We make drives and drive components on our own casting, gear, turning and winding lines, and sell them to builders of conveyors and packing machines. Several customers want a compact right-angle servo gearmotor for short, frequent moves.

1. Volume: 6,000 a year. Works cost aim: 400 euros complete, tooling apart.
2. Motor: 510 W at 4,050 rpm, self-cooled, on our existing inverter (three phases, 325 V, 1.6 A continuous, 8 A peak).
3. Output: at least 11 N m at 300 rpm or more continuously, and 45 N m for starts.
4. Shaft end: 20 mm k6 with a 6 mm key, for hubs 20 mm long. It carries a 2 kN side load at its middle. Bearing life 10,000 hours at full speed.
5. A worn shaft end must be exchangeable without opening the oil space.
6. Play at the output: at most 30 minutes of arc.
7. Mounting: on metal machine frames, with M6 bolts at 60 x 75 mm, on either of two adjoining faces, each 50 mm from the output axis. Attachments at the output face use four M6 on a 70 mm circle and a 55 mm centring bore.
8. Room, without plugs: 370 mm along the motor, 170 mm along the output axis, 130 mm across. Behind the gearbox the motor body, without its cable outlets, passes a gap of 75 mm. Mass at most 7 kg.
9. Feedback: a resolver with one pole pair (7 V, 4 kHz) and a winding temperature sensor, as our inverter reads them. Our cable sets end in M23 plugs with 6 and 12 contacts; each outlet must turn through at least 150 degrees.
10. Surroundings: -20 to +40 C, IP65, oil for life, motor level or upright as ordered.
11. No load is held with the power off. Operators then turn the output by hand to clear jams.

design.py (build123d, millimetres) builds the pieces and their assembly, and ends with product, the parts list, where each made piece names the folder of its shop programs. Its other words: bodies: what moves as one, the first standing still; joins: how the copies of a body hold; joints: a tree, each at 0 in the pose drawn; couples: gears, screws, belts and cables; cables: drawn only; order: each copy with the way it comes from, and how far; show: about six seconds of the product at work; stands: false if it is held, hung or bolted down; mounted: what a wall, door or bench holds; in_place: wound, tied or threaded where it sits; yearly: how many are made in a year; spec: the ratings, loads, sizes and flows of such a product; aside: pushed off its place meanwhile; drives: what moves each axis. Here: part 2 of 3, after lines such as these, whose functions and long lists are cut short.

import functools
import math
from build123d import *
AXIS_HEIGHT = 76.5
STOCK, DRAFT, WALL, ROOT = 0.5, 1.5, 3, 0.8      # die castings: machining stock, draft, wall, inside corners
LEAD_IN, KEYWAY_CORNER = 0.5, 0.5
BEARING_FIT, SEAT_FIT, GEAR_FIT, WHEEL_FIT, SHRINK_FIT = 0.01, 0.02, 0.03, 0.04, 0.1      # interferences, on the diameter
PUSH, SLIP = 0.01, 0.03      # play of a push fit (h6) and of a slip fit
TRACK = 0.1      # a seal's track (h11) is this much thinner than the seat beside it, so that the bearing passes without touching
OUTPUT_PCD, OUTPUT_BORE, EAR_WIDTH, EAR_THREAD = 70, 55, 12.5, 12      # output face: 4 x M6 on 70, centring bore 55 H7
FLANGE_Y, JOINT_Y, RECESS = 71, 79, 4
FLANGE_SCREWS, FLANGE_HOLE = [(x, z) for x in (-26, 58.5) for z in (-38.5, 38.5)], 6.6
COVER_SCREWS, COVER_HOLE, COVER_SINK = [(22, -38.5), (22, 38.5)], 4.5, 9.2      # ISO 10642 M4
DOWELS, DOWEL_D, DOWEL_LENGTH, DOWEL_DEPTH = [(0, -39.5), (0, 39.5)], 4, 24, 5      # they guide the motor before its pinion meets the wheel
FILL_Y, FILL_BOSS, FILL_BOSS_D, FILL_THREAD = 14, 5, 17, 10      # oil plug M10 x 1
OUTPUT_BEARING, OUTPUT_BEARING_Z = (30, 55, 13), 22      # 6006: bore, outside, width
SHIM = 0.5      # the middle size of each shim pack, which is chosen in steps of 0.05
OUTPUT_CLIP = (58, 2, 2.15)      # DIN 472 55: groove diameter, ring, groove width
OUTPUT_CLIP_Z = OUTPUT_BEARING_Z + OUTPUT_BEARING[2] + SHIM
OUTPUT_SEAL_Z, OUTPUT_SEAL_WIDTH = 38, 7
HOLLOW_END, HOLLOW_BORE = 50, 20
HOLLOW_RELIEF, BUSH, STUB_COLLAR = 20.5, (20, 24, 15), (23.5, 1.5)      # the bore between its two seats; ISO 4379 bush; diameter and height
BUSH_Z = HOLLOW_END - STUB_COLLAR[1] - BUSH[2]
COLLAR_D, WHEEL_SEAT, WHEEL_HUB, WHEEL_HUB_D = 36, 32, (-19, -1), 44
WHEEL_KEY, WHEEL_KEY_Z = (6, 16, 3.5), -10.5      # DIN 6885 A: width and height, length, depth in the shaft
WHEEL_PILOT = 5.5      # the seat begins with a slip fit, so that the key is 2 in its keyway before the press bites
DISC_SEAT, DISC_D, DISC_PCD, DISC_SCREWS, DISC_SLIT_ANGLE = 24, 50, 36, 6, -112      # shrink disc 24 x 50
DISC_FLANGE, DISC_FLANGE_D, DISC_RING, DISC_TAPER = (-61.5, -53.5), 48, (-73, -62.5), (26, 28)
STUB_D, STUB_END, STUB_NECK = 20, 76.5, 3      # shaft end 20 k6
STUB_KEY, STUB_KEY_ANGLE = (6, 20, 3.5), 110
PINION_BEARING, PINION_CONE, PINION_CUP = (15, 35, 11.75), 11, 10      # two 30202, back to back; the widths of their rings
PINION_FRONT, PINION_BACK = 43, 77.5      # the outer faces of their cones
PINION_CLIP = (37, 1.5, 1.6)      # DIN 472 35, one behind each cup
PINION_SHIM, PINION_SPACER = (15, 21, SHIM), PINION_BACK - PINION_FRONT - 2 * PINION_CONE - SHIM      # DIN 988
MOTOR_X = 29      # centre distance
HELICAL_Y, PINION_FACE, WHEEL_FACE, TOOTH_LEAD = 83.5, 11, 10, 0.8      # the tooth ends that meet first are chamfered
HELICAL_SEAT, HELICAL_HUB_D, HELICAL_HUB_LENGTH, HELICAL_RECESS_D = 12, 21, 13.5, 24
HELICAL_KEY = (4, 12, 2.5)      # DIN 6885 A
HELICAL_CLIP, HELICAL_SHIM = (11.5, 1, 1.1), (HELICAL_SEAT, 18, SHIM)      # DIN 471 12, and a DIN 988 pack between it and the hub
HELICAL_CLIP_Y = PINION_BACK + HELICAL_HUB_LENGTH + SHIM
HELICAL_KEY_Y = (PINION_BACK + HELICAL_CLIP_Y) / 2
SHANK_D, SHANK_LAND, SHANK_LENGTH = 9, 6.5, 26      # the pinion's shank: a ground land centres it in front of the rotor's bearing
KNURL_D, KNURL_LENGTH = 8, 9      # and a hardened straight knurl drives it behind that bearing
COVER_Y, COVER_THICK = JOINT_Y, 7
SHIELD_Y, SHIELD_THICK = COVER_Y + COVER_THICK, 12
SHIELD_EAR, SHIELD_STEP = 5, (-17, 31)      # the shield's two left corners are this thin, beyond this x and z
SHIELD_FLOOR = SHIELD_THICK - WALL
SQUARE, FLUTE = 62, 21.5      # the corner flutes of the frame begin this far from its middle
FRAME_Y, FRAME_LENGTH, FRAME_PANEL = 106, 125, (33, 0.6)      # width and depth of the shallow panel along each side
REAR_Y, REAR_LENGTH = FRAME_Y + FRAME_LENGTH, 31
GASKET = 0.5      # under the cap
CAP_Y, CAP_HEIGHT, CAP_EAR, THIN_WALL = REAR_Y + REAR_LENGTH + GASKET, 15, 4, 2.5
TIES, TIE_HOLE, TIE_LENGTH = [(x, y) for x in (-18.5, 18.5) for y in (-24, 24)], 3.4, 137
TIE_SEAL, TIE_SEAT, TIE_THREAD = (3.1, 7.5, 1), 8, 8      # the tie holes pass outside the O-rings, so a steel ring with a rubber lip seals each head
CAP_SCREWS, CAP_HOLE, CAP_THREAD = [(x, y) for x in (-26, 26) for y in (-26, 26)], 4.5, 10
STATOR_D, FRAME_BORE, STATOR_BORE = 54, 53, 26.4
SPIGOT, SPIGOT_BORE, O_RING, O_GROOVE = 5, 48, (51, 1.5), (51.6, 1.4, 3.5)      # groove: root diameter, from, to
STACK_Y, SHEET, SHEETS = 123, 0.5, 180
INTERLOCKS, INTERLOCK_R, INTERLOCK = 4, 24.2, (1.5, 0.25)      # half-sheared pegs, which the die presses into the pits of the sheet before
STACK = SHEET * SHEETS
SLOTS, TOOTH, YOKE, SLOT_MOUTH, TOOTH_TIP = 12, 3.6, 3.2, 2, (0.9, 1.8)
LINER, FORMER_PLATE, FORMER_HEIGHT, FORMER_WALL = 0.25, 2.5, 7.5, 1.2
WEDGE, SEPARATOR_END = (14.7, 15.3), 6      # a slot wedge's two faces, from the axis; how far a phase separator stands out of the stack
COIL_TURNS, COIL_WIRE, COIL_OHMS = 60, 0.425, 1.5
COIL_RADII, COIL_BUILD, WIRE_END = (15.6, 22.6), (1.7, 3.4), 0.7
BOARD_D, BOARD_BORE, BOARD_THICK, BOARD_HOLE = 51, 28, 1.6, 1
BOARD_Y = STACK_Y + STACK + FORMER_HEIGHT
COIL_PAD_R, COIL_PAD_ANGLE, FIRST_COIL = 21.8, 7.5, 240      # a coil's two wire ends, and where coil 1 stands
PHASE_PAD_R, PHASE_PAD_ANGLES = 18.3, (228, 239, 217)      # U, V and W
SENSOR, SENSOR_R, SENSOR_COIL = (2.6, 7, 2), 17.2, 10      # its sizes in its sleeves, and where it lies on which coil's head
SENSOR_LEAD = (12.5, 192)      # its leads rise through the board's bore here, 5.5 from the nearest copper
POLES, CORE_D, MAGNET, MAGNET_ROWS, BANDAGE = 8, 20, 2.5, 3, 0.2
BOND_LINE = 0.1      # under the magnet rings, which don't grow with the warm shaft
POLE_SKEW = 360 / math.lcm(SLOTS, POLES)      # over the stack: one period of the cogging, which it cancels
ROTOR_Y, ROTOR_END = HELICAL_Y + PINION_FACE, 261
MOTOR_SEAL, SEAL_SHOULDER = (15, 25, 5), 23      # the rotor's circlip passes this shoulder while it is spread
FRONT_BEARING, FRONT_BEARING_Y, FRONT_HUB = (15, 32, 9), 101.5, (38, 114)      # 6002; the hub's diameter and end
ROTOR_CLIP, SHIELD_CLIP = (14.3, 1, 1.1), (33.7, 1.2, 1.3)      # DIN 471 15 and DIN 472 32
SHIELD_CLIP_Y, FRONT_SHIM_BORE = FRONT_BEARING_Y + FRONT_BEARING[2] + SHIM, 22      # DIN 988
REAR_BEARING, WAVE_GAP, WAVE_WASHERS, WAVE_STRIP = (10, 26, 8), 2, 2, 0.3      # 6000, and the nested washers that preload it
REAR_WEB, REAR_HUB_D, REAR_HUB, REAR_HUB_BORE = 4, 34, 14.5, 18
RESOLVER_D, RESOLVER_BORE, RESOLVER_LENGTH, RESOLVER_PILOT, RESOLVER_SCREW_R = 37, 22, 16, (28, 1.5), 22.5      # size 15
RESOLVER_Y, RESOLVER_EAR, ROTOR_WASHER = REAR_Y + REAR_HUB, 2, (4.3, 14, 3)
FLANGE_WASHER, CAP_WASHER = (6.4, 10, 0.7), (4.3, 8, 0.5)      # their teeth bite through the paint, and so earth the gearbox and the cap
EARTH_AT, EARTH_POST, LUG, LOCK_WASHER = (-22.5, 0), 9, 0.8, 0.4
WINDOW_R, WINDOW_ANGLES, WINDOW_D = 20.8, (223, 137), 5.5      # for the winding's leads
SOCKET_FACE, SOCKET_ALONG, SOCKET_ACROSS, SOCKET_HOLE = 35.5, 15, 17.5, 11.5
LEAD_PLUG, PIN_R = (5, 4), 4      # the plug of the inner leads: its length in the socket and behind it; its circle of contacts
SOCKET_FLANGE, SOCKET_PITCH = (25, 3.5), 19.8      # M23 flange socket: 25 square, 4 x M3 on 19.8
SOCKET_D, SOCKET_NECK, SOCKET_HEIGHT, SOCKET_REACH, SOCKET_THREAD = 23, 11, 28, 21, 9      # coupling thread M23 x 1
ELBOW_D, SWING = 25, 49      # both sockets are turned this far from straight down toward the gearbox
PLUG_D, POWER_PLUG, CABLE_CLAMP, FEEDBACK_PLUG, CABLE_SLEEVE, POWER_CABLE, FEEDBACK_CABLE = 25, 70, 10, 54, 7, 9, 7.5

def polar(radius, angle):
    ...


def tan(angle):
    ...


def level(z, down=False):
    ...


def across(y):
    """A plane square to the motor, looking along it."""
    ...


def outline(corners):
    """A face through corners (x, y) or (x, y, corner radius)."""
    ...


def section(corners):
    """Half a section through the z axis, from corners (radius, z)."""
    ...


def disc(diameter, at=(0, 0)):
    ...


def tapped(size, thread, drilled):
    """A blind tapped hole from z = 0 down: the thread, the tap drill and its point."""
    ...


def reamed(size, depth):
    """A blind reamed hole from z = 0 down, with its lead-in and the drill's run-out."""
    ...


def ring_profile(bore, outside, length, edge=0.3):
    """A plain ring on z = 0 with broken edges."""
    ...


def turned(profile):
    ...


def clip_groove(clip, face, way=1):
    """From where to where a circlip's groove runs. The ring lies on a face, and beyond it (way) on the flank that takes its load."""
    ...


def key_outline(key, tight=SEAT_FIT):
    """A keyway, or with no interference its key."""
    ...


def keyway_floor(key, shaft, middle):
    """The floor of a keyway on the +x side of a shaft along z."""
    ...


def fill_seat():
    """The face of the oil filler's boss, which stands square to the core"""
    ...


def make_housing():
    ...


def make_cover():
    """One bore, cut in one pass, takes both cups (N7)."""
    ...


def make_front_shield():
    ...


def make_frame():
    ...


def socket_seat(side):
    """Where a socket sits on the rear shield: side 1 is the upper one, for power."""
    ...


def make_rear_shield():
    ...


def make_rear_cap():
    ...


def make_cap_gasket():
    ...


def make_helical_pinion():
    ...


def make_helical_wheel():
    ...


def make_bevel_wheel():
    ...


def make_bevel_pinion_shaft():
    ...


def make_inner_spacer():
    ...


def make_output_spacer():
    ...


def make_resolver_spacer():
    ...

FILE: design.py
def hollow_shaft_profile():
    """The outside from the upper end down, then the bore: 20 H6 under the shrink disc, relieved above it, and the seat of the bush."""
    journal, track, collar = (OUTPUT_BEARING[0] + BEARING_FIT) / 2, (OUTPUT_BEARING[0] - TRACK) / 2, COLLAR_D / 2
    seat, pilot, bore, relief, mouth = (WHEEL_SEAT + WHEEL_FIT) / 2, (WHEEL_SEAT - SLIP) / 2, HOLLOW_BORE / 2, HOLLOW_RELIEF / 2, BUSH[1] / 2
    (low, high), top, end, thin, step, grip = WHEEL_HUB, HOLLOW_END, DISC_RING[0], DISC_SEAT / 2, OUTPUT_CLIP_Z, DISC_FLANGE[1] + 1.5
    return [(mouth + LEAD_IN, top), (track - 1.2, top), (track, top - 2), (track, step + 0.5), (journal, step), (journal, OUTPUT_BEARING_Z + 2), (journal - 0.3, OUTPUT_BEARING_Z + 2),
            (journal - 0.3, OUTPUT_BEARING_Z), (collar, OUTPUT_BEARING_Z), (collar, high), (seat - 0.3, high), (seat - 0.3, high - 2), (seat, high - 2),
            (seat, low + WHEEL_PILOT + 0.5), (pilot, low + WHEEL_PILOT), (pilot, low + 2), (journal, low + 0.5), (journal, -step), (track, -step - 0.5),
            (track, 2 - top), (track - 1.2, -top), (thin, -top), (thin, end + LEAD_IN), (thin - LEAD_IN, end),
            (bore + LEAD_IN, end), (bore, end + LEAD_IN), (bore, grip - 0.1), (relief, grip), (relief, BUSH_Z), (mouth, BUSH_Z), (mouth, top - LEAD_IN)]


def make_hollow_shaft():
    with BuildPart() as shaft:
        revolve(section(hollow_shaft_profile()), Axis.Z)
        extrude(keyway_floor(WHEEL_KEY, WHEEL_SEAT, WHEEL_KEY_Z) * key_outline(WHEEL_KEY), WHEEL_KEY[0], mode=Mode.SUBTRACT)
    return shaft.part


def stub_shaft_profile():
    """The shaft end is k6. Under its collar it is h6, and slides by hand through the bush into the bore that the shrink disc closes on it."""
    r, fit, collar, end = (STUB_D + BEARING_FIT) / 2, (STUB_D - PUSH) / 2, STUB_COLLAR[0] / 2, DISC_RING[0]
    neck, stop = HOLLOW_END + STUB_NECK, HOLLOW_END - STUB_COLLAR[1]
    return [(0, STUB_END - 0.8), (0.8, STUB_END), (r - 1.2, STUB_END), (r, STUB_END - 1.2), (r, neck), (r - 0.3, neck), (r - 0.3, HOLLOW_END), (collar, HOLLOW_END),
            (collar, stop), (fit - 0.3, stop), (fit - 0.3, stop - 1.5), (fit, stop - 1.5), (fit, end + 1), (fit - 1, end), (2, end), (0, end + 2)]


def make_stub_shaft():
    width, length, _ = STUB_KEY
    with BuildPart() as shaft:
        revolve(section(stub_shaft_profile()), Axis.Z)
        extrude(keyway_floor(STUB_KEY, STUB_D, STUB_END - length / 2 + 2) * key_outline((width, length + 8)), width, mode=Mode.SUBTRACT)      # open at the end
    return shaft.part


def rotor_shaft_profile():
    """z = 0 at the pinion's end"""
    track, front, rear, core = (MOTOR_SEAL[0] - TRACK) / 2, (FRONT_BEARING[0] + BEARING_FIT) / 2, (REAR_BEARING[0] + BEARING_FIT) / 2, CORE_D / 2
    (low, high), shoulder = clip_groove(ROTOR_CLIP, FRONT_BEARING_Y - ROTOR_Y, -1), FRONT_BEARING_Y + FRONT_BEARING[2] - ROTOR_Y
    seat, stack, bearing, end = core - BOND_LINE, STACK_Y - ROTOR_Y, REAR_Y - ROTOR_Y, ROTOR_END - ROTOR_Y
    return [(0, 0), (track - 0.5, 0), (track, 1), (track, low), (ROTOR_CLIP[0] / 2, low), (ROTOR_CLIP[0] / 2, high), (front, high),
            (front, shoulder - 1.5), (front - 0.3, shoulder - 1.5), (front - 0.3, shoulder), (core - 0.5, shoulder), (core - 0.5, stack - 3), (core + 1.5, stack - 3),
            (core + 1.5, stack), (seat, stack), (seat, stack + STACK + 0.5), (seat - LEAD_IN, stack + STACK + 1), (7, stack + STACK + 1), (7, bearing),
            (rear - 0.3, bearing), (rear - 0.3, bearing + 1.5), (rear, bearing + 1.5), (rear, end - LEAD_IN), (rear - LEAD_IN, end), (0, end)]


def rotor_mouth_profile():
    """The seat of the pinion's land, and the free length under the bearing, which the press then doesn't swell"""
    r, free, depth = SHANK_D / 2, SHANK_D / 2 - 0.1, SHANK_LENGTH - KNURL_LENGTH - 1
    return [(0, 0), (r + 0.3, 0), (r, 0.3), (r, SHANK_LAND + 1), (free, SHANK_LAND + 1), (free, depth), (0, depth + free * tan(20))]


def make_rotor_shaft():
    with BuildPart() as shaft:
        revolve(section(rotor_shaft_profile()), Axis.Z)
        with Locations(level(0, down=True)):
            add(reamed(KNURL_D, SHANK_LENGTH + 1), mode=Mode.SUBTRACT)
        revolve(section(rotor_mouth_profile()), Axis.Z, mode=Mode.SUBTRACT)
        with Locations(level(ROTOR_END - ROTOR_Y)):
            add(tapped(4, 10, 12), mode=Mode.SUBTRACT)
    return shaft.part


# Stator and rotor

def slot_corners():
    """Half a slot, which lies along +x, from the tooth's tip to the yoke."""
    along_tooth = lambda r: polar(math.hypot(r, TOOTH / 2), 180 / SLOTS - math.degrees(math.atan2(TOOTH / 2, r)))
    bore, yoke = STATOR_BORE / 2, STATOR_D / 2 - YOKE
    return [(bore + TOOTH_TIP[0], SLOT_MOUTH / 2), along_tooth(bore + TOOTH_TIP[1]), along_tooth(yoke)]


def slot_outline(inset=0, mouth=True):
    """A slot between two teeth; its back is square to each tooth, so that the coils lie flat."""
    tip, neck, back = slot_corners()
    ridge = (STATOR_D / 2 - YOKE) / math.cos(math.pi / SLOTS)
    half = [(STATOR_BORE / 2 - 1, SLOT_MOUTH / 2)] * mouth + [tip, neck, back]
    face = outline([*[(x, -y) for x, y in half], (ridge, 0), *half[::-1]])
    return Face(face.outer_wire().offset_2d(-inset, kind=Kind.INTERSECTION)) if inset else face


def star_outline(outside, bore):
    """The stator's section; a tooth points along +x."""
    with BuildSketch() as sketch:
        Circle(outside / 2)
        Circle(bore / 2, mode=Mode.SUBTRACT)
        with PolarLocations(0, SLOTS, 180 / SLOTS):
            add(slot_outline(), mode=Mode.SUBTRACT)
    return sketch.face()


def make_lamination():
    with BuildPart() as lamination:
        extrude(star_outline(STATOR_D + SHRINK_FIT, STATOR_BORE), SHEET)
        for z, diameter, mode in ((0, INTERLOCK[0] - SEAT_FIT, Mode.SUBTRACT), (SHEET, INTERLOCK[0], Mode.ADD)):
            with BuildSketch(level(z)):
                with PolarLocations(INTERLOCK_R, INTERLOCKS):
                    Circle(diameter / 2)
            extrude(amount=INTERLOCK[1], mode=mode)
    return lamination.part


def make_coil_former():
    """An insulating end plate with a wall outside the coil heads and a horn inside each. Its pits take the last sheet's pegs."""
    wall, horn = STATOR_D / 2 - YOKE + 0.9, STATOR_BORE / 2 + 0.4
    rise, lean = FORMER_HEIGHT, (FORMER_HEIGHT - FORMER_PLATE) * tan(1)
    with BuildPart() as former:
        extrude(star_outline(2 * (wall + FORMER_WALL), 2 * horn), FORMER_PLATE)
        revolve(section([(wall, FORMER_PLATE), (wall + FORMER_WALL, FORMER_PLATE), (wall + FORMER_WALL - lean, rise), (wall + lean, rise)]), Axis.Z)
        with BuildSketch(level(FORMER_PLATE)):
            with PolarLocations(horn + 0.1 + FORMER_WALL / 2, SLOTS):
                Rectangle(FORMER_WALL, TOOTH)
        extrude(amount=rise - FORMER_PLATE, taper=1)
        with BuildSketch():
            with PolarLocations(INTERLOCK_R, INTERLOCKS):
                Circle(INTERLOCK[0] / 2 + 0.1)
        extrude(amount=2 * INTERLOCK[1], taper=5, mode=Mode.SUBTRACT)
    return former.part


def make_slot_liner():
    with BuildPart() as liner:
        with BuildSketch():
            add(slot_outline(0.01, False))
            add(slot_outline(LINER, False), mode=Mode.SUBTRACT)
            with Locations((STATOR_BORE / 2 + 0.6, 0)):
                Rectangle(2, SLOT_MOUTH + 0.6, mode=Mode.SUBTRACT)
        extrude(amount=STACK + 2 * FORMER_PLATE)
    return liner.part


def make_slot_wedge():
    """It shuts the slot's mouth, lying on both ends of the liner."""
    with BuildPart() as wedge:
        with BuildSketch():
            add(slot_outline(LINER, False))
            with Locations((sum(WEDGE) / 2, 0)):
                Rectangle(WEDGE[1] - WEDGE[0], STATOR_BORE, mode=Mode.INTERSECT)
        extrude(amount=STACK + 2 * FORMER_PLATE)
    return wedge.part


def make_phase_separator():
    """It parts the two coils of a slot, from the wedge to the slot's back and past their heads."""
    back = (STATOR_D / 2 - YOKE - LINER) / math.cos(math.pi / SLOTS) - 0.05
    with BuildPart() as separator:
        with BuildSketch():
            with Locations(((WEDGE[1] + back) / 2, 0)):
                Rectangle(back - WEDGE[1], LINER)
        extrude(amount=STACK + 2 * SEPARATOR_END)
    return separator.part


def make_coil():
    """The turns round the tooth on +x, z = 0 at the front of the stack; both wire ends stand up for the link board."""
    core, span = TOOTH + 2 * LINER, STACK + 2 * FORMER_PLATE
    with BuildPart() as coil:
        for radius, build in zip(COIL_RADII, COIL_BUILD):
            with BuildSketch(Plane((radius, 0, STACK / 2), (0, 1, 0), (1, 0, 0))):
                RectangleRounded(core + 2 * build, span + 2 * build, build)
        loft()
        with Locations((0, 0, STACK / 2)):
            Box(STATOR_D, core, span, mode=Mode.SUBTRACT)
        with Locations(*[(*polar(COIL_PAD_R, side * COIL_PAD_ANGLE), STACK + FORMER_PLATE + 1) for side in (1, -1)]):
            Cylinder(WIRE_END / 2, FORMER_HEIGHT - FORMER_PLATE + BOARD_THICK - 0.5, align=(Align.CENTER, Align.CENTER, Align.MIN))
    return coil.part


def coil_angle(k):
    return FIRST_COIL + 360 * k / SLOTS


def board_holes():
    coils = [polar(COIL_PAD_R, coil_angle(k) + side * COIL_PAD_ANGLE) for k in range(SLOTS) for side in (-1, 1)]
    return coils + [polar(PHASE_PAD_R, angle) for angle in PHASE_PAD_ANGLES]


def make_link_board():
    with BuildPart() as board:
        with BuildSketch():
            Circle(BOARD_D / 2)
            Circle(BOARD_BORE / 2, mode=Mode.SUBTRACT)
            with Locations(*board_holes()):
                Circle(BOARD_HOLE / 2, mode=Mode.SUBTRACT)
        extrude(amount=BOARD_THICK)
    return board.part


def make_temperature_sensor():
    """A glass bead in two shrunk sleeves, tied flat on a coil's head (z = 0) and impregnated with it."""
    with BuildPart() as sensor:
        Box(*SENSOR, align=(Align.CENTER, Align.CENTER, Align.MIN))
        fillet(sensor.edges().filter_by(Axis.Y), 0.7)
    return sensor.part


def make_magnet():
    return make_washer(CORE_D, CORE_D + 2 * MAGNET, STACK / MAGNET_ROWS)


def make_bandage():
    r = CORE_D / 2 + MAGNET
    return turned([(r, 0), (r + BANDAGE, 0), (r + BANDAGE, STACK), (r, STACK)])


# Bought parts

def bearing_split(size):
    return size[0] + 0.32 * (size[1] - size[0])


def make_inner_ring(size):
    r, big, width = size[0] / 2, bearing_split(size) / 2, size[2]
    return turned([(r + 0.3, 0), (big, 0), (big, width), (r + 0.3, width), (r, width - 0.3), (r, 0.3)])


def make_outer_ring(size):
    """With its balls and shields, which lie 0.3 under the faces."""
    r, big, width = bearing_split(size) / 2 + 0.05, size[1] / 2, size[2]
    land = big - 0.15 * (size[1] - size[0])
    return turned([(r, 0.3), (land, 0.3), (land, 0), (big - 0.3, 0), (big, 0.3), (big, width - 0.3), (big - 0.3, width), (land, width), (land, width - 0.3), (r, width - 0.3)])


def cup_race(z):
    """The radius of a tapered roller bearing's outer race; z = 0 at the large face of its cone."""
    return PINION_BEARING[1] / 2 - 3.6 + (PINION_BEARING[2] - z) * tan(13)


def make_bearing_cone():
    """With its rollers and cage."""
    r, first, last = PINION_BEARING[0] / 2, 2, PINION_CONE - 0.5
    return turned([(r + 0.5, 0), (r + 5, 0), (r + 5, first - 1), (cup_race(first) - 0.05, first), (cup_race(last) - 0.05, last), (r + 3, last), (r + 3, PINION_CONE),
                   (r + 0.3, PINION_CONE), (r, PINION_CONE - 0.3), (r, 0.5)])


def make_bearing_cup():
    big, front, back = PINION_BEARING[1] / 2, PINION_BEARING[2] - PINION_CUP, PINION_BEARING[2]
    return turned([(cup_race(front), front), (big - 0.3, front), (big, front + 0.3), (big, back - 0.3), (big - 0.3, back), (cup_race(back), back)])


def make_lip_seal(bore, outside, width, marks=0):
    """The air side is up; the lip is drawn 0.15 into its shaft."""
    r, big = bore / 2, outside / 2
    with BuildPart() as seal:
        revolve(section([(big - 0.4, 0), (big, 0.8), (big, width - 0.3), (big - 0.3, width), (big - 1.6, width), (big - 1.8, width - 0.4), (r + 3, width - 0.4),
                         (r + 2.6, width), (r + 0.1, width), (r + 0.1, width - 0.6), (r + 0.8, width - 1.4), (r - 0.15, 0.3 * width), (r + 0.7, 0.6),
                         (r + 2, 0.6), (r + 2, width - 2), (big - 1.4, width - 2), (big - 1.4, 0)]), Axis.Z)
        if marks:
            with Locations((0, 0, width - 0.4)), PolarLocations((r + big) / 2 + 0.6, marks, 20):
                Box(big - r - 6, 0.7, 0.8, mode=Mode.SUBTRACT)
    return seal.part


def make_circlip(clip, radial, inside):
    """DIN 472 (inside a bore) or DIN 471 (on a shaft), as it sits in its groove."""
    seat, way = clip[0] / 2, -1 if inside else 1
    lug = 0.62 * radial
    with BuildPart() as ring:
        with BuildSketch():
            shift = Pos(-way * 0.2 * radial, 0)
            edges = [disc(2 * seat), shift * disc(2 * (seat + way * 0.8 * radial))]
            add(edges[not inside])
            add(edges[inside], mode=Mode.SUBTRACT)
            with Locations(*[polar(seat + way * (lug + 0.1), math.degrees(side * (lug + 1) / (seat + way * lug))) for side in (1, -1)]):
                Circle(lug)
                Circle(0.4 * lug, mode=Mode.SUBTRACT)
            with Locations((seat, 0)):
                Rectangle(4 * radial, 1.6, mode=Mode.SUBTRACT)
        extrude(amount=clip[1])
    return ring.part


def make_washer(bore, outside, thick):
    return turned([(bore / 2, 0), (outside / 2, 0), (outside / 2, thick), (bore / 2, thick)])


def make_key(key):
    with BuildPart() as piece:
        extrude(key_outline(key, 0), key[0])
        chamfer(piece.faces().filter_by(Axis.Z).edges(), 0.3)
    return piece.part


def make_dowel():
    r = DOWEL_D / 2
    return turned([(0, 0), (r - 0.4, 0), (r, 0.4), (r, DOWEL_LENGTH - 0.4), (r - 0.4, DOWEL_LENGTH), (0, DOWEL_LENGTH)])


def shank_profile(size, length):
    return [(size / 2, 0), (size / 2, 0.12 * size - length), (0.38 * size, -length), (0, -length)]


def make_cap_screw(size, length):
    head, key = {3: (5.5, 2.5), 4: (7, 3), 6: (10, 5)}[size]
    with BuildPart() as screw:
        revolve(section([(0, size), (0.45 * head, size), (head / 2, 0.9 * size), (head / 2, 0), *shank_profile(size, length)]), Axis.Z)
        with BuildSketch(level(size)):
            RegularPolygon(key / 2, 6, major_radius=False)
        extrude(amount=-0.55 * size, mode=Mode.SUBTRACT)
    return screw.part


def make_countersunk_screw(size, length, key):
    head = 1.12 * size
    with BuildPart() as screw:
        revolve(section([(0, 0), (head, 0), (size / 2, size / 2 - head), *shank_profile(size, length)[1:]]), Axis.Z)
        with BuildSketch():
            RegularPolygon(key / 2, 6, major_radius=False)
        extrude(amount=-0.44 * size, mode=Mode.SUBTRACT)
    return screw.part


def make_hexagon_screw(size, length, flats, height):
    with BuildPart() as screw:
        with BuildSketch():
            RegularPolygon(flats / 2, 6, major_radius=False)
        extrude(amount=height)
        revolve(section([(0, 0), (flats, 0), (flats, height - flats / 2 * tan(30)), (flats / 2, height), (0, height)]), Axis.Z, mode=Mode.INTERSECT)
        revolve(section([(0, 0), *shank_profile(size, length)]), Axis.Z)
    return screw.part


def make_oil_plug():
    with BuildPart() as plug:
        revolve(section([(0, 3), (6.6, 3), (7, 2.6), (7, 0), *shank_profile(FILL_THREAD, 8)]), Axis.Z)
        with BuildSketch(level(3)):
            RegularPolygon(2.5, 6, major_radius=False)
        extrude(amount=-5, mode=Mode.SUBTRACT)
    return plug.part


def make_o_ring():
    with BuildPart() as ring:
        Torus(sum(O_RING) / 2, O_RING[1] / 2)
    return ring.part


def make_grommet():
    """Its two lips hold it in the rear shield's web; z = 0 at the shield's joint face."""
    r, bore, lip, low, high = WINDOW_D / 2, WINDOW_D / 2 - 1, WINDOW_D / 2 + 0.4, -STOCK, REAR_WEB
    return turned([(bore, low - 1), (r - 0.3, low - 1), (lip, low - 0.4), (lip, low), (r, low), (r, high), (lip, high), (lip, high + 1), (bore, high + 1)])


def make_wave_spring():
    """Three waves; the nested pack is drawn 0.1 into the bearing and into its seat."""
    thick, inner, outer = WAVE_STRIP, REAR_BEARING[1] / 2 - 2.3, REAR_BEARING[1] / 2 - 0.2
    height = WAVE_GAP + 0.2 - WAVE_WASHERS * thick
    wave = lambda r: Edge.make_spline([(*polar(r, a), height * (1 + math.cos(math.radians(3 * a))) / 2 - 0.1) for a in range(0, 360, 10)], periodic=True)
    with BuildPart() as spring:
        add(Solid.extrude(Face.make_surface_from_curves(wave(inner), wave(outer)), (0, 0, thick)))
    return spring.part


def make_disc_taper():
    """The slit inner ring of the shrink disc, with its tapped flange."""
    (low, high), big, bore = DISC_FLANGE, DISC_FLANGE_D / 2, (DISC_SEAT - GEAR_FIT) / 2
    tip, groove = DISC_RING[0] + 1, low + 3.2
    with BuildPart() as ring:
        revolve(section([(bore, high), (big - 0.6, high), (big, high - 0.6), (big, groove + 1), (big - 0.8, groove), (big, groove - 1), (big, low + 0.5), (big - 0.5, low),
                         (DISC_TAPER[1] / 2, low), (DISC_TAPER[1] / 2, DISC_RING[1]), (DISC_TAPER[0] / 2, tip), (bore, tip)]), Axis.Z)
        with Locations((0, 0, high)), PolarLocations(DISC_PCD / 2, DISC_SCREWS, 30):
            Hole(2.5)
        with Locations((big, 0, low)):
            Box(DISC_D, 1, DISC_D, mode=Mode.SUBTRACT)
    return ring.part


def make_disc_ring():
    """The outer ring, which the screws draw up the taper."""
    (low, high), big = DISC_RING, DISC_D / 2
    groove = (low + high) / 2
    with BuildPart() as ring:
        revolve(section([(DISC_TAPER[0] / 2, low), (big - 3, low), (big, low + 1.5), (big, groove - 0.2), (big - 1, groove + 0.4), (big - 1, groove + 1), (big, groove + 1.6),
                         (big, high - 0.6), (big - 0.6, high), (DISC_TAPER[1] / 2, high), (DISC_TAPER[0] / 2, low + 1)]), Axis.Z)
        with Locations((0, 0, high)), PolarLocations(DISC_PCD / 2, DISC_SCREWS, 30):
            Hole(2.75)
    return ring.part


def make_resolver_stator():
    """z = 0 on the rear shield's hub. Curved slots in its two ears let it be turned for the zero setting."""
    r, big, (pilot, depth) = RESOLVER_BORE / 2, RESOLVER_D / 2, RESOLVER_PILOT
    with BuildPart() as stator:
        with BuildSketch():
            Circle(RESOLVER_SCREW_R + 3.6)
            Rectangle(16, SQUARE, mode=Mode.INTERSECT)
            Circle(r, mode=Mode.SUBTRACT)
            for angle in (90, 270):
                SlotArc(Edge.make_circle(RESOLVER_SCREW_R, start_angle=angle - 7, end_angle=angle + 7), 3.2, mode=Mode.SUBTRACT)
        extrude(amount=RESOLVER_EAR)
        revolve(section([(r, -depth), (pilot / 2 - 0.3, -depth), (pilot / 2, 0.3 - depth), (pilot / 2, 0), (big, 0), (big, RESOLVER_LENGTH - 4), (big - 2, RESOLVER_LENGTH - 4),
                         (big - 2, RESOLVER_LENGTH, 1.5), (r, RESOLVER_LENGTH)]), Axis.Z)
    return stator.part


def make_resolver_rotor():
    return turned(ring_profile(REAR_BEARING[0] + SLIP, RESOLVER_BORE - 0.6, RESOLVER_LENGTH))


def make_earth_lug():
    with BuildPart() as lug:
        with BuildSketch():
            Circle(3)
            with Locations((0, -4)):
                Rectangle(3, 6)
            Circle(1.6, mode=Mode.SUBTRACT)
        extrude(amount=LUG)
        with Locations(Plane((0, -6, 1.3), z_dir=(0, 1, 0))):
            Cylinder(1.3, 4)
    return lug.part

def socket_outlet():
    """The mouth of an angled socket, which is turned about its flange's axis from +x toward +y."""
    way = Vector(*polar(1, SWING), 0)
    return Plane(Vector(0, 0, SOCKET_HEIGHT) + way * SOCKET_REACH, (0, 0, 1), way)


def make_socket_flange(contacts):
    """The square flange with its neck. Under it are the pins and the key for the plug of the inner leads."""
    side, thick = SOCKET_FLANGE
    with BuildPart() as flange:
        with BuildSketch():
            RectangleRounded(side, side, 2.5)
            with GridLocations(SOCKET_PITCH, SOCKET_PITCH, 2, 2):
                Circle(1.6, mode=Mode.SUBTRACT)
        extrude(amount=thick)
        extrude(disc(SOCKET_D - 3), SOCKET_NECK)
        extrude(disc(SOCKET_HOLE), LEAD_PLUG[0], mode=Mode.SUBTRACT)
        add(socket_contacts(contacts))
    return flange.part


def socket_contacts(contacts):
    """The pins in the bore under a socket, and the key on its wall"""
    with BuildPart() as pins:
        with BuildSketch(level(1)):
            with PolarLocations(PIN_R, contacts):
                Circle(0.5)
            with Locations((SOCKET_HOLE / 2, 0)):
                Rectangle(1.4, 1.5)
        extrude(amount=LEAD_PLUG[0] - 1)
    return pins.part


def make_lead_plug(contacts):
    """The keyed carrier into which the crimped contacts of the inner leads snap; z = 0 at the socket's underside"""
    r, (inside, behind) = SOCKET_HOLE / 2, LEAD_PLUG
    with BuildPart() as plug:
        revolve(section([(0, -behind), (r - 0.3, -behind), (r - 0.3, 0), (r, 0), (r, inside - 0.3), (r - 0.3, inside), (0, inside)]), Axis.Z)
        add(socket_contacts(contacts), mode=Mode.SUBTRACT)
    return plug.part


def make_socket_elbow(contacts):
    """The mitred elbow that swivels on the neck, with pins in its threaded mouth. Its slim collar lets the flange's screws pass."""
    r, neck, outlet, low = ELBOW_D / 2, (SOCKET_D - 3) / 2, socket_outlet(), SOCKET_NECK - 3
    mitre = Plane((0, 0, SOCKET_HEIGHT), z_dir=outlet.z_dir + Vector(0, 0, 1))
    with BuildPart() as arm:
        extrude(outlet * disc(ELBOW_D), -SOCKET_REACH - r)
        split(bisect_by=mitre, keep=Keep.TOP)
    with BuildPart() as elbow:
        revolve(section([(0, SOCKET_NECK), (neck, SOCKET_NECK), (neck, low), (neck + 0.8, low), (neck + 1.2, low + 0.4), (neck + 1.2, low + 6), (r, low + 7),
                         (r, SOCKET_HEIGHT + r + 1), (0, SOCKET_HEIGHT + r + 1)]), Axis.Z)
        split(bisect_by=mitre, keep=Keep.BOTTOM)
        add(arm.part)
        extrude(outlet * disc(SOCKET_D), SOCKET_THREAD)
        extrude(outlet.offset(SOCKET_THREAD) * disc(SOCKET_D - 4), -SOCKET_THREAD, mode=Mode.SUBTRACT)
        with Locations(outlet), PolarLocations(5.5, contacts):
            Cylinder(0.5, 6, align=(Align.CENTER, Align.CENTER, Align.MIN))
    return elbow.part


def make_plug(length, cable, clamp=0):
    """z = 0 at the front of the fluted coupling nut; then the body, and the gland's cap.
    The power plug's cap is a hexagon and ends in a saddle clamp with two screws; the feedback plug has a fluted body and a sleeve on its cable."""
    r, nut = PLUG_D / 2, 17
    cap = length - nut
    with BuildPart() as plug:
        revolve(section([(SOCKET_D / 2, 0), (r + 0.2, 0), (r + 0.5, 0.5), (r + 0.5, nut - 0.5), (r - 0.5, nut), (r - 0.5, nut + 0.6), (r, nut + 1), (r, cap - 1), (r - 1.5, cap - 1),
                         (r - 1.5, cap), (r, cap), (r, length, 3), (0, length), (0, SOCKET_THREAD), (SOCKET_D / 2, SOCKET_THREAD)]), Axis.Z)
        with Locations((0, 0, nut / 2)), PolarLocations(r + 3.1, 24):
            Cylinder(3, nut + 1, mode=Mode.SUBTRACT)
        if clamp:
            with Locations((0, 0, length)), PolarLocations(r + 0.9, 6, 30):
                Box(4, PLUG_D, 2 * nut - 8, mode=Mode.SUBTRACT)
            with BuildSketch(level(length - 3)):
                Circle(cable / 2 + 2)
                RectangleRounded(PLUG_D - 3, 7, 1.5)
            extrude(amount=clamp + 3)
            with Locations((0, 0, length + 1)):
                Box(PLUG_D, 1, clamp, align=(Align.CENTER, Align.CENTER, Align.MIN), mode=Mode.SUBTRACT)
            with Locations(Plane.XZ.offset(-1)), Locations((r - 4.2, length + clamp / 2), (4.2 - r, length + clamp / 2)):
                Cylinder(1.2, 9)
                with Locations((0, 0, 5)):
                    Cylinder(2.2, 2)
        else:
            with Locations((0, 0, (nut + cap) / 2 - 2)), PolarLocations(r + 2.6, 24):
                Cylinder(3, cap - nut - 5, mode=Mode.SUBTRACT)
            with Locations((0, 0, length)), GridLocations(0, PLUG_D + 2, 1, 2):
                Box(PLUG_D, 4, 2 * nut - 4, mode=Mode.SUBTRACT)
            extrude(level(length) * disc(cable + 1.5), CABLE_SLEEVE)
        with Locations((0, 0, length + (clamp or CABLE_SLEEVE))):
            Hole(cable / 2, 2)
    return plug.part


# Placing

GEARBOX = Pos(0, 0, AXIS_HEIGHT)


def on_output(z, turn=0, flip=False):
    return GEARBOX * Rot(180 if flip else 0, 0, 0) * Pos(0, 0, z) * Rot(0, 0, turn)


def on_pinion(y):
    return GEARBOX * across(y).location


def on_motor(y, turn=0):
    return on_pinion(y) * Pos(MOTOR_X, 0) * Rot(0, 0, turn)


def on_sensor():
    """On the sloping head of its coil."""
    slope = (COIL_BUILD[1] - COIL_BUILD[0]) / (COIL_RADII[1] - COIL_RADII[0])
    head = on_motor(STACK_Y + STACK + FORMER_PLATE, coil_angle(SENSOR_COIL)) * Pos(SENSOR_R, 0, COIL_BUILD[0] + slope * (SENSOR_R - COIL_RADII[0]))
    return head * Rot(0, -math.degrees(math.atan(slope)), 0)


def on_socket(side):
    return on_motor(REAR_Y) * socket_seat(side).location


def on_plug(side):
    return on_socket(side) * socket_outlet().location


if __name__ == "__main__":
    over, fill = Rot(180, 0, 0), GEARBOX * fill_seat().location
    bevel_pinion = GEARBOX * Rot(90, 0, 0)
    dowel, lamination, former, liner, coil, magnet = (make_dowel(), make_lamination(), make_coil_former(), make_slot_liner(), make_coil(), make_magnet())
    output_inner, output_outer = make_inner_ring(OUTPUT_BEARING), make_outer_ring(OUTPUT_BEARING)
    pinion_inner, pinion_outer, pinion_clip = make_bearing_cone(), make_bearing_cup(), make_circlip(PINION_CLIP, 3.4, True)
    pinion_bearings = on_pinion(PINION_FRONT), on_pinion(PINION_BACK) * over
    wedge, separator, slots = make_slot_wedge(), make_phase_separator(), [coil_angle(k + 0.5) for k in range(SLOTS)]
    output_shim, output_clip = make_washer(45, OUTPUT_BORE - 0.1, SHIM), make_circlip(OUTPUT_CLIP, 5, True)
    output_seal, o_ring = make_lip_seal(*OUTPUT_BEARING[:2], OUTPUT_SEAL_WIDTH, 8), make_o_ring()
    flange_screw, tie_screw, cap_screw, small_screw = make_cap_screw(6, 30), make_cap_screw(3, TIE_LENGTH), make_cap_screw(4, 12), make_cap_screw(3, 8)
    disc_screw, small_washer, grommet = make_hexagon_screw(5, 18, 8, 3.5), make_washer(3.2, 7, 0.5), make_grommet()
    pinion_shim, tie_seal = make_washer(PINION_SHIM[0] + 0.1, *PINION_SHIM[1:]), make_washer(*TIE_SEAL)
    ear_screw, cover_screw, flange_washer, cap_washer = make_cap_screw(6, 25), make_countersunk_screw(4, 16, 2.5), make_washer(*FLANGE_WASHER), make_washer(*CAP_WASHER)
    resolver_screws = [on_motor(RESOLVER_Y + RESOLVER_EAR) * Pos(0, side * RESOLVER_SCREW_R) for side in (1, -1)]
    earth = on_motor(REAR_Y + EARTH_POST) * Pos(*EARTH_AT)
    assembly = Compound(children=[
        GEARBOX * make_housing(),  # Housing-1
        fill * make_washer(FILL_THREAD + 0.2, 14, 1),  # Plug washer-1
        fill * Pos(0, 0, 1) * make_oil_plug(),  # Oil plug-1
        GEARBOX * make_hollow_shaft(),  # Hollow shaft-1
        GEARBOX * make_bevel_wheel(),  # Bevel wheel-1
        GEARBOX * keyway_floor(WHEEL_KEY, WHEEL_SEAT, WHEEL_KEY_Z).location * make_key(WHEEL_KEY),  # Bevel wheel key-1
        on_output(-OUTPUT_BEARING_Z) * make_output_spacer(),  # Output spacer-1
        *[on_output(OUTPUT_BEARING_Z, flip=flip) * output_inner for flip in (False, True)],  # Output bearing inner
        *[on_output(OUTPUT_BEARING_Z, flip=flip) * output_outer for flip in (False, True)],  # Output bearing outer
        *[on_output(OUTPUT_CLIP_Z - SHIM, flip=flip) * output_shim for flip in (False, True)],  # Output shim
        *[on_output(OUTPUT_CLIP_Z, flip=flip) * output_clip for flip in (False, True)],  # Output circlip
        *[on_output(OUTPUT_SEAL_Z, flip=flip) * output_seal for flip in (False, True)],  # Output seal
        on_output(BUSH_Z) * turned(ring_profile(BUSH[0], BUSH[1] + GEAR_FIT, BUSH[2])),  # Shaft bush-1
        on_output(0, STUB_KEY_ANGLE) * make_stub_shaft(),  # Stub shaft-1
        on_output(0, STUB_KEY_ANGLE) * keyway_floor(STUB_KEY, STUB_D, STUB_END - STUB_KEY[1] / 2 - 2).location * make_key(STUB_KEY),  # Output key-1
        on_output(0, DISC_SLIT_ANGLE) * make_disc_taper(),  # Shrink disc taper-1
        on_output(0, DISC_SLIT_ANGLE) * make_disc_ring(),  # Shrink disc ring-1
        *[on_output(DISC_RING[0], DISC_SLIT_ANGLE + 30 + 360 * k / DISC_SCREWS) * Pos(DISC_PCD / 2, 0) * over * disc_screw for k in range(DISC_SCREWS)],  # Shrink disc screw
        *[on_pinion(JOINT_Y - DOWEL_DEPTH) * Pos(*at) * dowel for at in DOWELS],  # Dowel
        on_pinion(COVER_Y) * make_cover(),  # Cover-1
        *[on_pinion(COVER_Y + COVER_THICK - 0.1) * Pos(*at) * cover_screw for at in COVER_SCREWS],  # Cover screw
        *[on_pinion(y) * pinion_shim for y in (PINION_FRONT - SHIM, PINION_BACK - PINION_CONE - SHIM)],  # Pinion shim
        bevel_pinion * make_bevel_pinion_shaft(),  # Bevel pinion shaft-1
        *[place * pinion_inner for place in pinion_bearings],  # Pinion bearing inner
        *[place * pinion_outer for place in pinion_bearings],  # Pinion bearing outer
        on_pinion(PINION_FRONT + PINION_CONE) * make_inner_spacer(),  # Inner spacer-1
        *[place * Pos(0, 0, PINION_BEARING[2]) * pinion_clip for place in pinion_bearings],  # Pinion circlip
        bevel_pinion * keyway_floor(HELICAL_KEY, HELICAL_SEAT, -HELICAL_KEY_Y).location * make_key(HELICAL_KEY),  # Helical wheel key-1
        on_pinion(HELICAL_Y) * make_helical_wheel(),  # Helical wheel-1
        on_pinion(HELICAL_CLIP_Y - SHIM) * make_washer(HELICAL_SHIM[0] + 0.1, *HELICAL_SHIM[1:]),  # Helical wheel shim-1
        on_pinion(HELICAL_CLIP_Y) * make_circlip(HELICAL_CLIP, 2, False),  # Helical wheel circlip-1
        on_motor(SHIELD_Y) * make_front_shield(),  # Front shield-1
        *[on_pinion(SHIELD_Y + SHIELD_EAR) * Pos(*at) * ear_screw for at in FLANGE_SCREWS[:2]],  # Ear screw
        *[on_pinion(SHIELD_Y + SHIELD_THICK) * Pos(*at) * flange_washer for at in FLANGE_SCREWS[2:]],  # Flange washer
        *[on_pinion(SHIELD_Y + SHIELD_THICK + FLANGE_WASHER[2]) * Pos(*at) * flange_screw for at in FLANGE_SCREWS[2:]],  # Flange screw
        on_motor(SHIELD_Y + SHIELD_FLOOR) * make_lip_seal(*MOTOR_SEAL),  # Motor seal-1
        on_motor(FRONT_BEARING_Y) * make_inner_ring(FRONT_BEARING),  # Front bearing inner-1
        on_motor(FRONT_BEARING_Y) * make_outer_ring(FRONT_BEARING),  # Front bearing outer-1
        on_motor(SHIELD_CLIP_Y - SHIM) * make_washer(FRONT_SHIM_BORE, FRONT_BEARING[1] - 0.1, SHIM),  # Front bearing shim-1
        on_motor(SHIELD_CLIP_Y) * make_circlip(SHIELD_CLIP, 3.2, True),  # Front bearing circlip-1
        on_motor(FRONT_BEARING_Y - ROTOR_CLIP[1]) * make_circlip(ROTOR_CLIP, 2.2, False),  # Rotor circlip-1
        on_motor(HELICAL_Y) * make_helical_pinion(),  # Helical pinion-1
        on_motor(ROTOR_Y) * make_rotor_shaft(),  # Rotor shaft-1
        *[on_motor(STACK_Y + STACK * row / MAGNET_ROWS) * magnet for row in range(MAGNET_ROWS)],  # Magnet
        on_motor(STACK_Y) * make_bandage(),  # Bandage-1
        on_motor(REAR_Y) * make_inner_ring(REAR_BEARING),  # Rear bearing inner-1
        on_motor(REAR_Y) * make_outer_ring(REAR_BEARING),  # Rear bearing outer-1
        on_motor(FRAME_Y) * make_frame(),  # Frame-1
        *[on_motor(y) * o_ring for y in (FRAME_Y + sum(O_GROOVE[1:]) / 2, REAR_Y - sum(O_GROOVE[1:]) / 2)],  # O-ring
        *[on_motor(STACK_Y + SHEET * k) * lamination for k in range(SHEETS)],  # Lamination
        *[place * former for place in (on_motor(STACK_Y) * over, on_motor(STACK_Y + STACK))],  # Coil former
        *[on_motor(STACK_Y - FORMER_PLATE, angle) * liner for angle in slots],  # Slot liner
        *[on_motor(STACK_Y - FORMER_PLATE, angle) * wedge for angle in slots],  # Slot wedge
        *[on_motor(STACK_Y - SEPARATOR_END, angle) * separator for angle in slots],  # Phase separator
        *[on_motor(STACK_Y, coil_angle(k)) * coil for k in range(SLOTS)],  # Coil
        on_motor(BOARD_Y) * make_link_board(),  # Link board-1
        on_sensor() * make_temperature_sensor(),  # Temperature sensor-1
        *[on_motor(REAR_Y + REAR_BEARING[2] + i * WAVE_STRIP) * make_wave_spring() for i in range(WAVE_WASHERS)],  # Wave spring
        on_motor(REAR_Y) * make_rear_shield(),  # Rear shield-1
        *[on_motor(REAR_Y + REAR_WEB) * Pos(*at) * tie_seal for at in TIES],  # Tie seal
        *[on_motor(REAR_Y + REAR_WEB + TIE_SEAL[2]) * Pos(*at) * tie_screw for at in TIES],  # Tie screw
        earth * make_earth_lug(),  # Earth lug-1
        earth * Pos(0, 0, LUG) * make_washer(3.2, 6, LOCK_WASHER),  # Earth washer-1
        earth * Pos(0, 0, LUG + LOCK_WASHER) * make_cap_screw(3, 6),  # Earth screw-1
        *[on_motor(REAR_Y) * Pos(*polar(WINDOW_R, angle)) * grommet for angle in WINDOW_ANGLES],  # Grommet
        on_motor(REAR_Y + REAR_BEARING[2]) * make_resolver_spacer(),  # Resolver spacer-1
        on_motor(RESOLVER_Y) * make_resolver_stator(),  # Resolver stator-1
        on_motor(RESOLVER_Y) * make_resolver_rotor(),  # Resolver rotor-1
        on_motor(RESOLVER_Y + RESOLVER_LENGTH) * make_washer(*ROTOR_WASHER),  # Rotor washer-1
        on_motor(RESOLVER_Y + RESOLVER_LENGTH + ROTOR_WASHER[2]) * cap_screw,  # Rotor screw-1
        *[place * small_washer for place in resolver_screws],  # Resolver washer
        *[place * Pos(0, 0, 0.5) * small_screw for place in resolver_screws],  # Resolver screw
        on_socket(1) * make_socket_flange(6),  # Power socket-1
        on_socket(1) * make_lead_plug(6),  # Power lead plug-1
        on_socket(1) * make_socket_elbow(6),  # Power socket elbow-1
        on_socket(-1) * make_socket_flange(12),  # Feedback socket-1
        on_socket(-1) * make_lead_plug(12),  # Feedback lead plug-1
        on_socket(-1) * make_socket_elbow(12),  # Feedback socket elbow-1
        *[on_socket(side) * Pos(0, 0, SOCKET_FLANGE[1]) * at * small_screw for side in (1, -1) for at in GridLocations(SOCKET_PITCH, SOCKET_PITCH, 2, 2)],  # Socket screw
        on_plug(1) * make_plug(POWER_PLUG, POWER_CABLE, CABLE_CLAMP),  # Power plug-1
        on_plug(-1) * make_plug(FEEDBACK_PLUG, FEEDBACK_CABLE),  # Feedback plug-1
        on_motor(CAP_Y - GASKET) * make_cap_gasket(),  # Cap gasket-1
        on_motor(CAP_Y) * make_rear_cap(),  # Rear cap-1
        *[on_motor(CAP_Y + CAP_EAR) * Pos(*at) * cap_washer for at in CAP_SCREWS],  # Cap washer
        *[on_motor(CAP_Y + CAP_EAR + CAP_WASHER[2]) * Pos(*at) * cap_screw for at in CAP_SCREWS],  # Cap screw
    ])

PAINT = "#3d444d paint"


def copies(name, count, first=1):
    return [f"{name}-{k}" for k in range(first, first + count)]


def made(folder, material, finish):
    return {"folder": folder, "material": material, "finish": finish}


def bought(name, material, finish, **more):
    return {"bought": name, "material": material, "finish": finish, **more}


def clip(name):
    return bought(name, "spring steel", "blackened steel", flexible=True)


def thread(male, size, pitch, start, end):
    return {"male": male, "d": size, "pitch": pitch, "from": list(start), "to": list(end)}


def put(names, way, travel):
    return {"put": [names] if isinstance(names, str) else names, "from": way, "travel": travel}


def bearing(name, k=1):
    return [f"{name} bearing inner-{k}", f"{name} bearing outer-{k}"]


def cable(diameter, finish, points, start="case"):
    return {"d": diameter, "finish": finish, "through": [["case" if k else start, *point] for k, point in enumerate(points)]}


def swivel(name, side, turns):
    """A socket's elbow turns against the friction of its own seal, until its plug meets the other socket or plug. It is set before its cable is laid."""
    return {"name": f"{name.lower()} socket", "type": "hinge", "on": "case", "moves": f"{name.lower()} elbow", "at": list(on_socket(side).position), "axis": LEFT,
            "range": turns, "holds_by": [f"{name} socket-1", f"{name} socket elbow-1"]}


def spot(place, at=(0, 0, 0), way=None):
    """A cable's point in a piece's own coordinates, with its direction if it has one."""
    point = (place * Pos(*at)).position
    return [list(point)] + ([list((place * Pos(*at) * Pos(*way)).position - point)] if way else [])


def service_loop(start, side, angle):
    """The end of an inner lead, from where it rises out of the rear shield. It loops under the cap, so that its socket can be drawn off,
    and ends in a crimped contact of the lead plug."""
    (x, y), shield, along = polar(PIN_R, angle), on_motor(REAR_Y), (0, 0, 1)
    up, down = Vector(*start, REAR_HUB + RESOLVER_LENGTH), Vector(y / 3 - 24.5, x / 2 - side * (SOCKET_ACROSS - 2), REAR_HUB + RESOLVER_LENGTH)
    return [spot(shield, up, along), spot(shield, (up + down) / 2 + (0, 0, (down - up).length / 2), (down - up).normalized()), spot(shield, down, (0, 0, -1)),
            spot(on_socket(side), (x / 2 + side, 0.8 * y - 5, -y / 3 - 11), (0, 1, 0)), spot(on_socket(side), (x, y, -LEAD_PLUG[1]), along)]


def winding_lead(start, side, place, angle):
    """From the winding through a grommet in the rear shield's web to a socket; place is its angle in the grommet."""
    along, window = (0, 0, 1), [a + b for a, b in zip(polar(WINDOW_R, WINDOW_ANGLES[side < 0]), polar(0.9, place))]
    return [*start, *[spot(on_motor(REAR_Y), (*window, z), along) for z in (-1, REAR_WEB + 1)], *service_loop(window, side, angle)]


def sensor_lead(k):
    """From the sensor's inner side through the link board's bore, and over the board at a distance."""
    (r, angle), along = SENSOR_LEAD, (0, 0, 1)
    return [spot(on_sensor(), (-SENSOR[0] / 2, SENSOR[1] / 2 - 0.7 + 0.45 * k, SENSOR[2] / 2), (-1, 0, 0)), spot(on_motor(BOARD_Y + 1), (*polar(r, angle + 2 * k), 0), along),
            spot(on_motor(REAR_Y), (*polar(r + 3 + 0.5 * k, (angle + WINDOW_ANGLES[1]) / 2), -5))]


UP, DOWN, REAR, FRONT, LEFT, RIGHT = [0, 0, 1], [0, 0, -1], [0, 1, 0], [0, -1, 0], [-1, 0, 0], [1, 0, 0]
PLUG_WAY = spot(on_plug(1), way=(0, 0, 1))[1]
SOCKET_THREADS = [thread(True, SOCKET_D, 1, socket_outlet().origin, socket_outlet().offset(SOCKET_THREAD).origin)]
PLUG_THREADS = [thread(False, SOCKET_D, 1, (0, 0, 0), (0, 0, SOCKET_THREAD))]
SHRINK_DISC, RESOLVER = "shrink disc 24 x 50 for a 20 mm shaft, 210 N m", "resolver size 15 with slotted flange, one pole pair, 7 V 4 kHz, ratio 0.3"
POWER_SOCKET, FEEDBACK_SOCKET = (f"swivelling angled socket M23 with flange seal, {kind}" for kind in ("6 contacts, 630 V 20 A", "12 contacts, 160 V 7 A"))
WHEEL_SET = ["Bevel wheel-1", "Hollow shaft-1", "Bevel wheel key-1", "Shaft bush-1"]
TAPERED_BEARING = "tapered roller bearing 30202, 15 x 35 x 11.75"
LAMINATIONS, MAGNETS = copies("Lamination", SHEETS), copies("Magnet", MAGNET_ROWS)
COILS, LINERS, WEDGES, SEPARATORS = (copies(name, SLOTS) for name in ("Coil", "Slot liner", "Slot wedge", "Phase separator"))

POWER_RUN = [(-48, 132, 14), (-69, 91, 13), (-95, 67, 11), (-119, 65, 7), (-141, 77, 5), (-156, 74, 10), (-153, 50, 23), (-136, 52, 35), (-121, 86, 35),
             (-101, 130, 33), (-89, 167, 36), (-94, 213, 38), (-110, 231, 38), (-130, 225, 27), (-143, 179, 22), (-152, 150, 14), (-162, 125, 9),
             (-172, 109, 12), (-157, 53, 36), (-140, 48, 43), (-119, 70, 48), (-111, 123, 39), (-122, 198, 20), (-144, 235, 14), (-149, 300, 13),
             (-140, 331, 32), (-120, 349, 57), (-102, 363, 80), (-84, 368, 96)]
FEEDBACK_RUN = [(-39, 150, 4), (-51, 110, 4), (-74, 80, 4), (-97, 71, 4), (-121, 79, 6), (-142, 78, 14), (-159, 66, 22), (-174, 70, 23), (-177, 100, 22),
                (-164, 133, 23), (-149, 201, 9), (-126, 241, 12), (-107, 241, 27), (-98, 199, 27), (-110, 160, 21), (-127, 107, 21), (-146, 85, 22),
                (-160, 92, 26), (-158, 123, 28), (-154, 161, 30), (-142, 242, 4), (-112, 234, 4), (-90, 212, 4), (-71, 216, 7), (-62, 259, 10), (-67, 285, 26),
                (-85, 289, 42), (-106, 267, 54), (-125, 233, 58), (-134, 188, 56), (-135, 158, 47), (-116, 135, 43), (-103, 128, 54), (-99, 90, 48),
                (-101, 83, 25), (-106, 65, 18), (-114, 52, 35), (-116, 62, 54), (-125, 86, 66), (-145, 134, 66), (-144, 160, 40), (-148, 234, 29),
                (-153, 351, 13), (-134, 408, 28), (-109, 451, 43), (-69, 483, 59), (-23, 483, 75), (27, 454, 88), (64, 402, 96), (88, 346, 90), (103, 305, 78),
                (111, 263, 62), (112, 225, 24), (102, 180, 5), (96, 140, 4)]
SCREEN_END, EARTH_RISE = (-76, 370, 102), (-17.5, -11.5)
CORES = [("black plastic", [(-67, 377, 127), (-66, 388, 155), (-76, 401, 187), (-91, 412, 209)]),
         ("black plastic", [(-60, 382, 127), (-54, 400, 162), (-57, 415, 194), (-65, 425, 213)]),
         ("black plastic", [(-59, 376, 127), (-42, 386, 159), (-30, 397, 190), (-32, 403, 209)]),
         ("green plastic", [(-69, 380, 124), (-65, 394, 155), (-67, 406, 179)])]

product = {
    "name": "Right-angle servo gearmotor",
    "yearly": 6000,
    "pieces": {
        "Housing": made("housing", "aluminium A380", PAINT),
        "Cover": made("cover", "aluminium A380", PAINT),
        "Front shield": made("front_shield", "aluminium A380", PAINT),
        "Frame": made("frame", "aluminium 6063-T6", PAINT),
        "Rear shield": made("rear_shield", "aluminium A380", PAINT),
        "Rear cap": made("rear_cap", "aluminium A380", PAINT),
        "Cap gasket": made("cap_gasket", "card", "dark grey"),      # oil-proof aramid fibre sheet, drawn as cut; its screws squeeze it by 15%
        "Helical pinion": made("helical_pinion", "case-hardening steel 16MnCr5", "steel"),
        "Helical wheel": made("helical_wheel", "case-hardening steel 16MnCr5", "steel"),
        "Bevel pinion shaft": made("bevel_pinion_shaft", "case-hardening steel 16MnCr5", "steel"),
        "Bevel wheel": made("bevel_wheel", "case-hardening steel 16MnCr5", "steel"),
        "Hollow shaft": made("hollow_shaft", "steel C45", "steel"),
        "Stub shaft": made("stub_shaft", "steel C45", "steel"),
        "Rotor shaft": made("rotor_shaft", "alloy steel 42CrMo4", "steel"),
        "Output spacer": made("output_spacer", "free-cutting steel 11SMnPb30", "steel"),
        "Inner spacer": made("inner_spacer", "free-cutting steel 11SMnPb30", "steel"),
        "Resolver spacer": made("resolver_spacer", "free-cutting steel 11SMnPb30", "steel"),
        "Lamination": made("lamination", "electrical steel M400-50A", "steel"),
        "Coil former": made("coil_former", "PBT-GF30 V0", "white plastic"),
        "Link board": made("link_board", "FR4", "green"),
        "Coil": bought(f"winding wire, enamelled copper {COIL_WIRE}, grade 2, class H: {COIL_TURNS} turns, {COIL_OHMS} ohm", "copper", "copper", grams=16),
        "Slot liner": bought(f"slot insulation, aramid paper {LINER}", "card", "#e6d9b0 plastic", flexible=True),
        "Phase separator": bought(f"phase insulation, aramid paper {LINER}", "card", "#e6d9b0 plastic", flexible=True),
        "Slot wedge": bought("slot wedge, glass-epoxy strip 0.6", "FR4", "#c9b458 plastic"),
        "Magnet": bought(f"radially oriented ring magnet NdFeB N38SH, 25 x 20 x 30, {POLES} poles skewed {POLE_SKEW:g} degrees over three rings", "steel", "nickel", grams=40),
        "Bandage": bought("glass fibre tape with epoxy, 0.2", "fabric", "black plastic", grams=2.6),
        "Temperature sensor": bought("temperature sensor KTY83-110 with leads, double-sleeved: reinforced insulation, 4 kV", "glass", "black plastic"),      # silicon in a glass bead
        "Resolver stator": bought(RESOLVER, "steel", "steel", grams=62),
        "Resolver rotor": bought(RESOLVER, "steel", "copper", grams=28),
        "Power socket": bought(POWER_SOCKET, "zinc", PAINT, grams=22),
        "Power socket elbow": bought(POWER_SOCKET, "zinc", PAINT, grams=62, threads=SOCKET_THREADS),
        "Feedback socket": bought(FEEDBACK_SOCKET, "zinc", PAINT, grams=22),
        "Feedback socket elbow": bought(FEEDBACK_SOCKET, "zinc", PAINT, grams=58, threads=SOCKET_THREADS),
        "Power lead plug": bought("keyed insert for socket M23, 6 crimp contacts", "PA6-GF30 V0", "black plastic"),
        "Feedback lead plug": bought("keyed insert for socket M23, 12 crimp contacts", "PA6-GF30 V0", "black plastic"),
        "Power plug": bought("plug M23 with cable gland and clamp, 6 contacts, 630 V 20 A", "zinc", "nickel", grams=115, threads=PLUG_THREADS),
        "Feedback plug": bought("plug M23 with cable gland, 12 contacts, 160 V 7 A", "zinc", "nickel", grams=85, threads=PLUG_THREADS),
        "Earth lug": bought("ring terminal M3, 1 mm2", "copper", "tin"),
        "Output bearing inner": bought("ball bearing 6006-2RS C3", "steel", "steel", grams=40),      # greased for life, as the upper one stands above the oil
        "Output bearing outer": bought("ball bearing 6006-2RS C3", "steel", "steel", grams=76),
        "Pinion bearing inner": bought(TAPERED_BEARING, "steel", "steel", grams=34),      # open, in the oil
        "Pinion bearing outer": bought(TAPERED_BEARING, "steel", "steel", grams=20),
        "Front bearing inner": {"bought": "BEARING 6002"},      # 2Z with hot grease, play C3
        "Front bearing outer": {"bought": "BEARING 6002"},
        "Rear bearing inner": {"bought": "BEARING 6000"},      # 2Z with hot grease, play C3
        "Rear bearing outer": {"bought": "BEARING 6000"},
        "Wave spring": clip(f"wave spring for a 26 mm bearing, {WAVE_STRIP} thick, free height 2.9, 45 N at 1.7"),
        "Output circlip": clip("circlip DIN 472 55 x 2"),
        "Pinion circlip": clip("circlip DIN 472 35 x 1.5"),
        "Front bearing circlip": clip("circlip DIN 472 32 x 1.2"),
        "Rotor circlip": clip("circlip DIN 471 15 x 1"),
        "Helical wheel circlip": clip("circlip DIN 471 12 x 1"),
        "Output shim": bought("shim rings DIN 988 45 x 55, a pack of 0.3 to 1", "steel", "steel"),
        "Pinion shim": bought("shim rings DIN 988 15 x 21, a pack of 0.1 to 1", "steel", "steel"),
        "Helical wheel shim": bought("shim rings DIN 988 12 x 18, a pack of 0.1 to 1", "steel", "steel"),
        "Front bearing shim": bought("shim rings DIN 988 22 x 32, a pack of 0.3 to 1", "steel", "steel"),
        "Shaft bush": bought("plain bush ISO 4379 20 x 24 x 15", "phosphor bronze", "bronze"),
        "Output seal": bought("radial shaft seal DIN 3760 AS 30 x 55 x 7", "rubber NBR", "#3a3a3a rubber", grams=18),      # the room behind its lip is packed with grease
        "Motor seal": bought("radial shaft seal DIN 3760 AS 15 x 25 x 5", "rubber FKM", "brown rubber", grams=3),
        "O-ring": {"bought": f"ORING {O_RING[0]}x{O_RING[1]}", "material": "rubber FKM"},
        "Bevel wheel key": bought("parallel key DIN 6885 A 6 x 6 x 16", "steel C45", "steel"),
        "Helical wheel key": bought("parallel key DIN 6885 A 4 x 4 x 12", "steel C45", "steel"),
        "Output key": bought("parallel key DIN 6885 A 6 x 6 x 20", "steel C45", "steel"),
        "Shrink disc taper": bought(SHRINK_DISC, "steel", "steel", threads=[
            thread(False, 5, 0.8, *[(*polar(DISC_PCD / 2, 30 + 360 * k / DISC_SCREWS), z) for z in DISC_FLANGE]) for k in range(DISC_SCREWS)]),
        "Shrink disc ring": bought(SHRINK_DISC, "steel", "steel"),
        "Shrink disc screw": {"bought": "ISO4017 M5x18"},
        "Oil plug": bought("screw plug DIN 908 M10 x 1", "steel", "zinc steel", threads=[thread(True, FILL_THREAD, 1, (0, 0, 0), (0, 0, -8))]),
        "Plug washer": bought("sealing ring DIN 7603 A 10 x 14", "copper", "copper"),
        "Dowel": {"bought": f"ISO2338 {DOWEL_D}x{DOWEL_LENGTH}"},
        "Cover screw": {"bought": "ISO10642 M4x16"},
        "Ear screw": {"bought": "ISO4762 M6x25", "finish": PAINT},
        "Flange screw": {"bought": "ISO4762 M6x30", "finish": PAINT},
        "Flange washer": bought("toothed lock washer DIN 6797 J 6.4", "spring steel", PAINT),
        "Tie screw": bought(f"motor tie screw with socket head, M3 x {TIE_LENGTH}, 10.9, zinc flake", "steel", "zinc steel",
                            threads=[thread(True, 3, 0.5, (0, 0, 18 - TIE_LENGTH), (0, 0, -TIE_LENGTH))]),      # set to 2.4 kN, which the warm frame raises to 3.7
        "Tie seal": bought("bonded seal for M3, hard steel ring with FKM lip, 3.1 x 7.5 x 1", "steel", "zinc steel"),
        "Cap washer": bought("toothed lock washer DIN 6797 J 4.3", "spring steel", PAINT),
        "Cap screw": {"bought": "ISO4762 M4x12", "finish": PAINT},
        "Socket screw": {"bought": "ISO4762 M3x8", "finish": PAINT},
        "Resolver screw": {"bought": "ISO4762 M3x8"},
        "Resolver washer": {"bought": "ISO7089 M3"},
        "Earth washer": bought("toothed lock washer DIN 6797 A 3.2", "spring steel", "zinc steel"),
        "Grommet": bought("grommet for a 5.5 hole in a 4.5 wall, bore 3.5", "silicone", "white rubber"),
        "Earth screw": {"bought": "ISO4762 M3x6"},
        "Rotor screw": {"bought": "ISO4762 M4x12"},
        "Rotor washer": bought("hardened thick washer 4.3 x 14 x 3", "steel C45", "blackened steel"),
    },
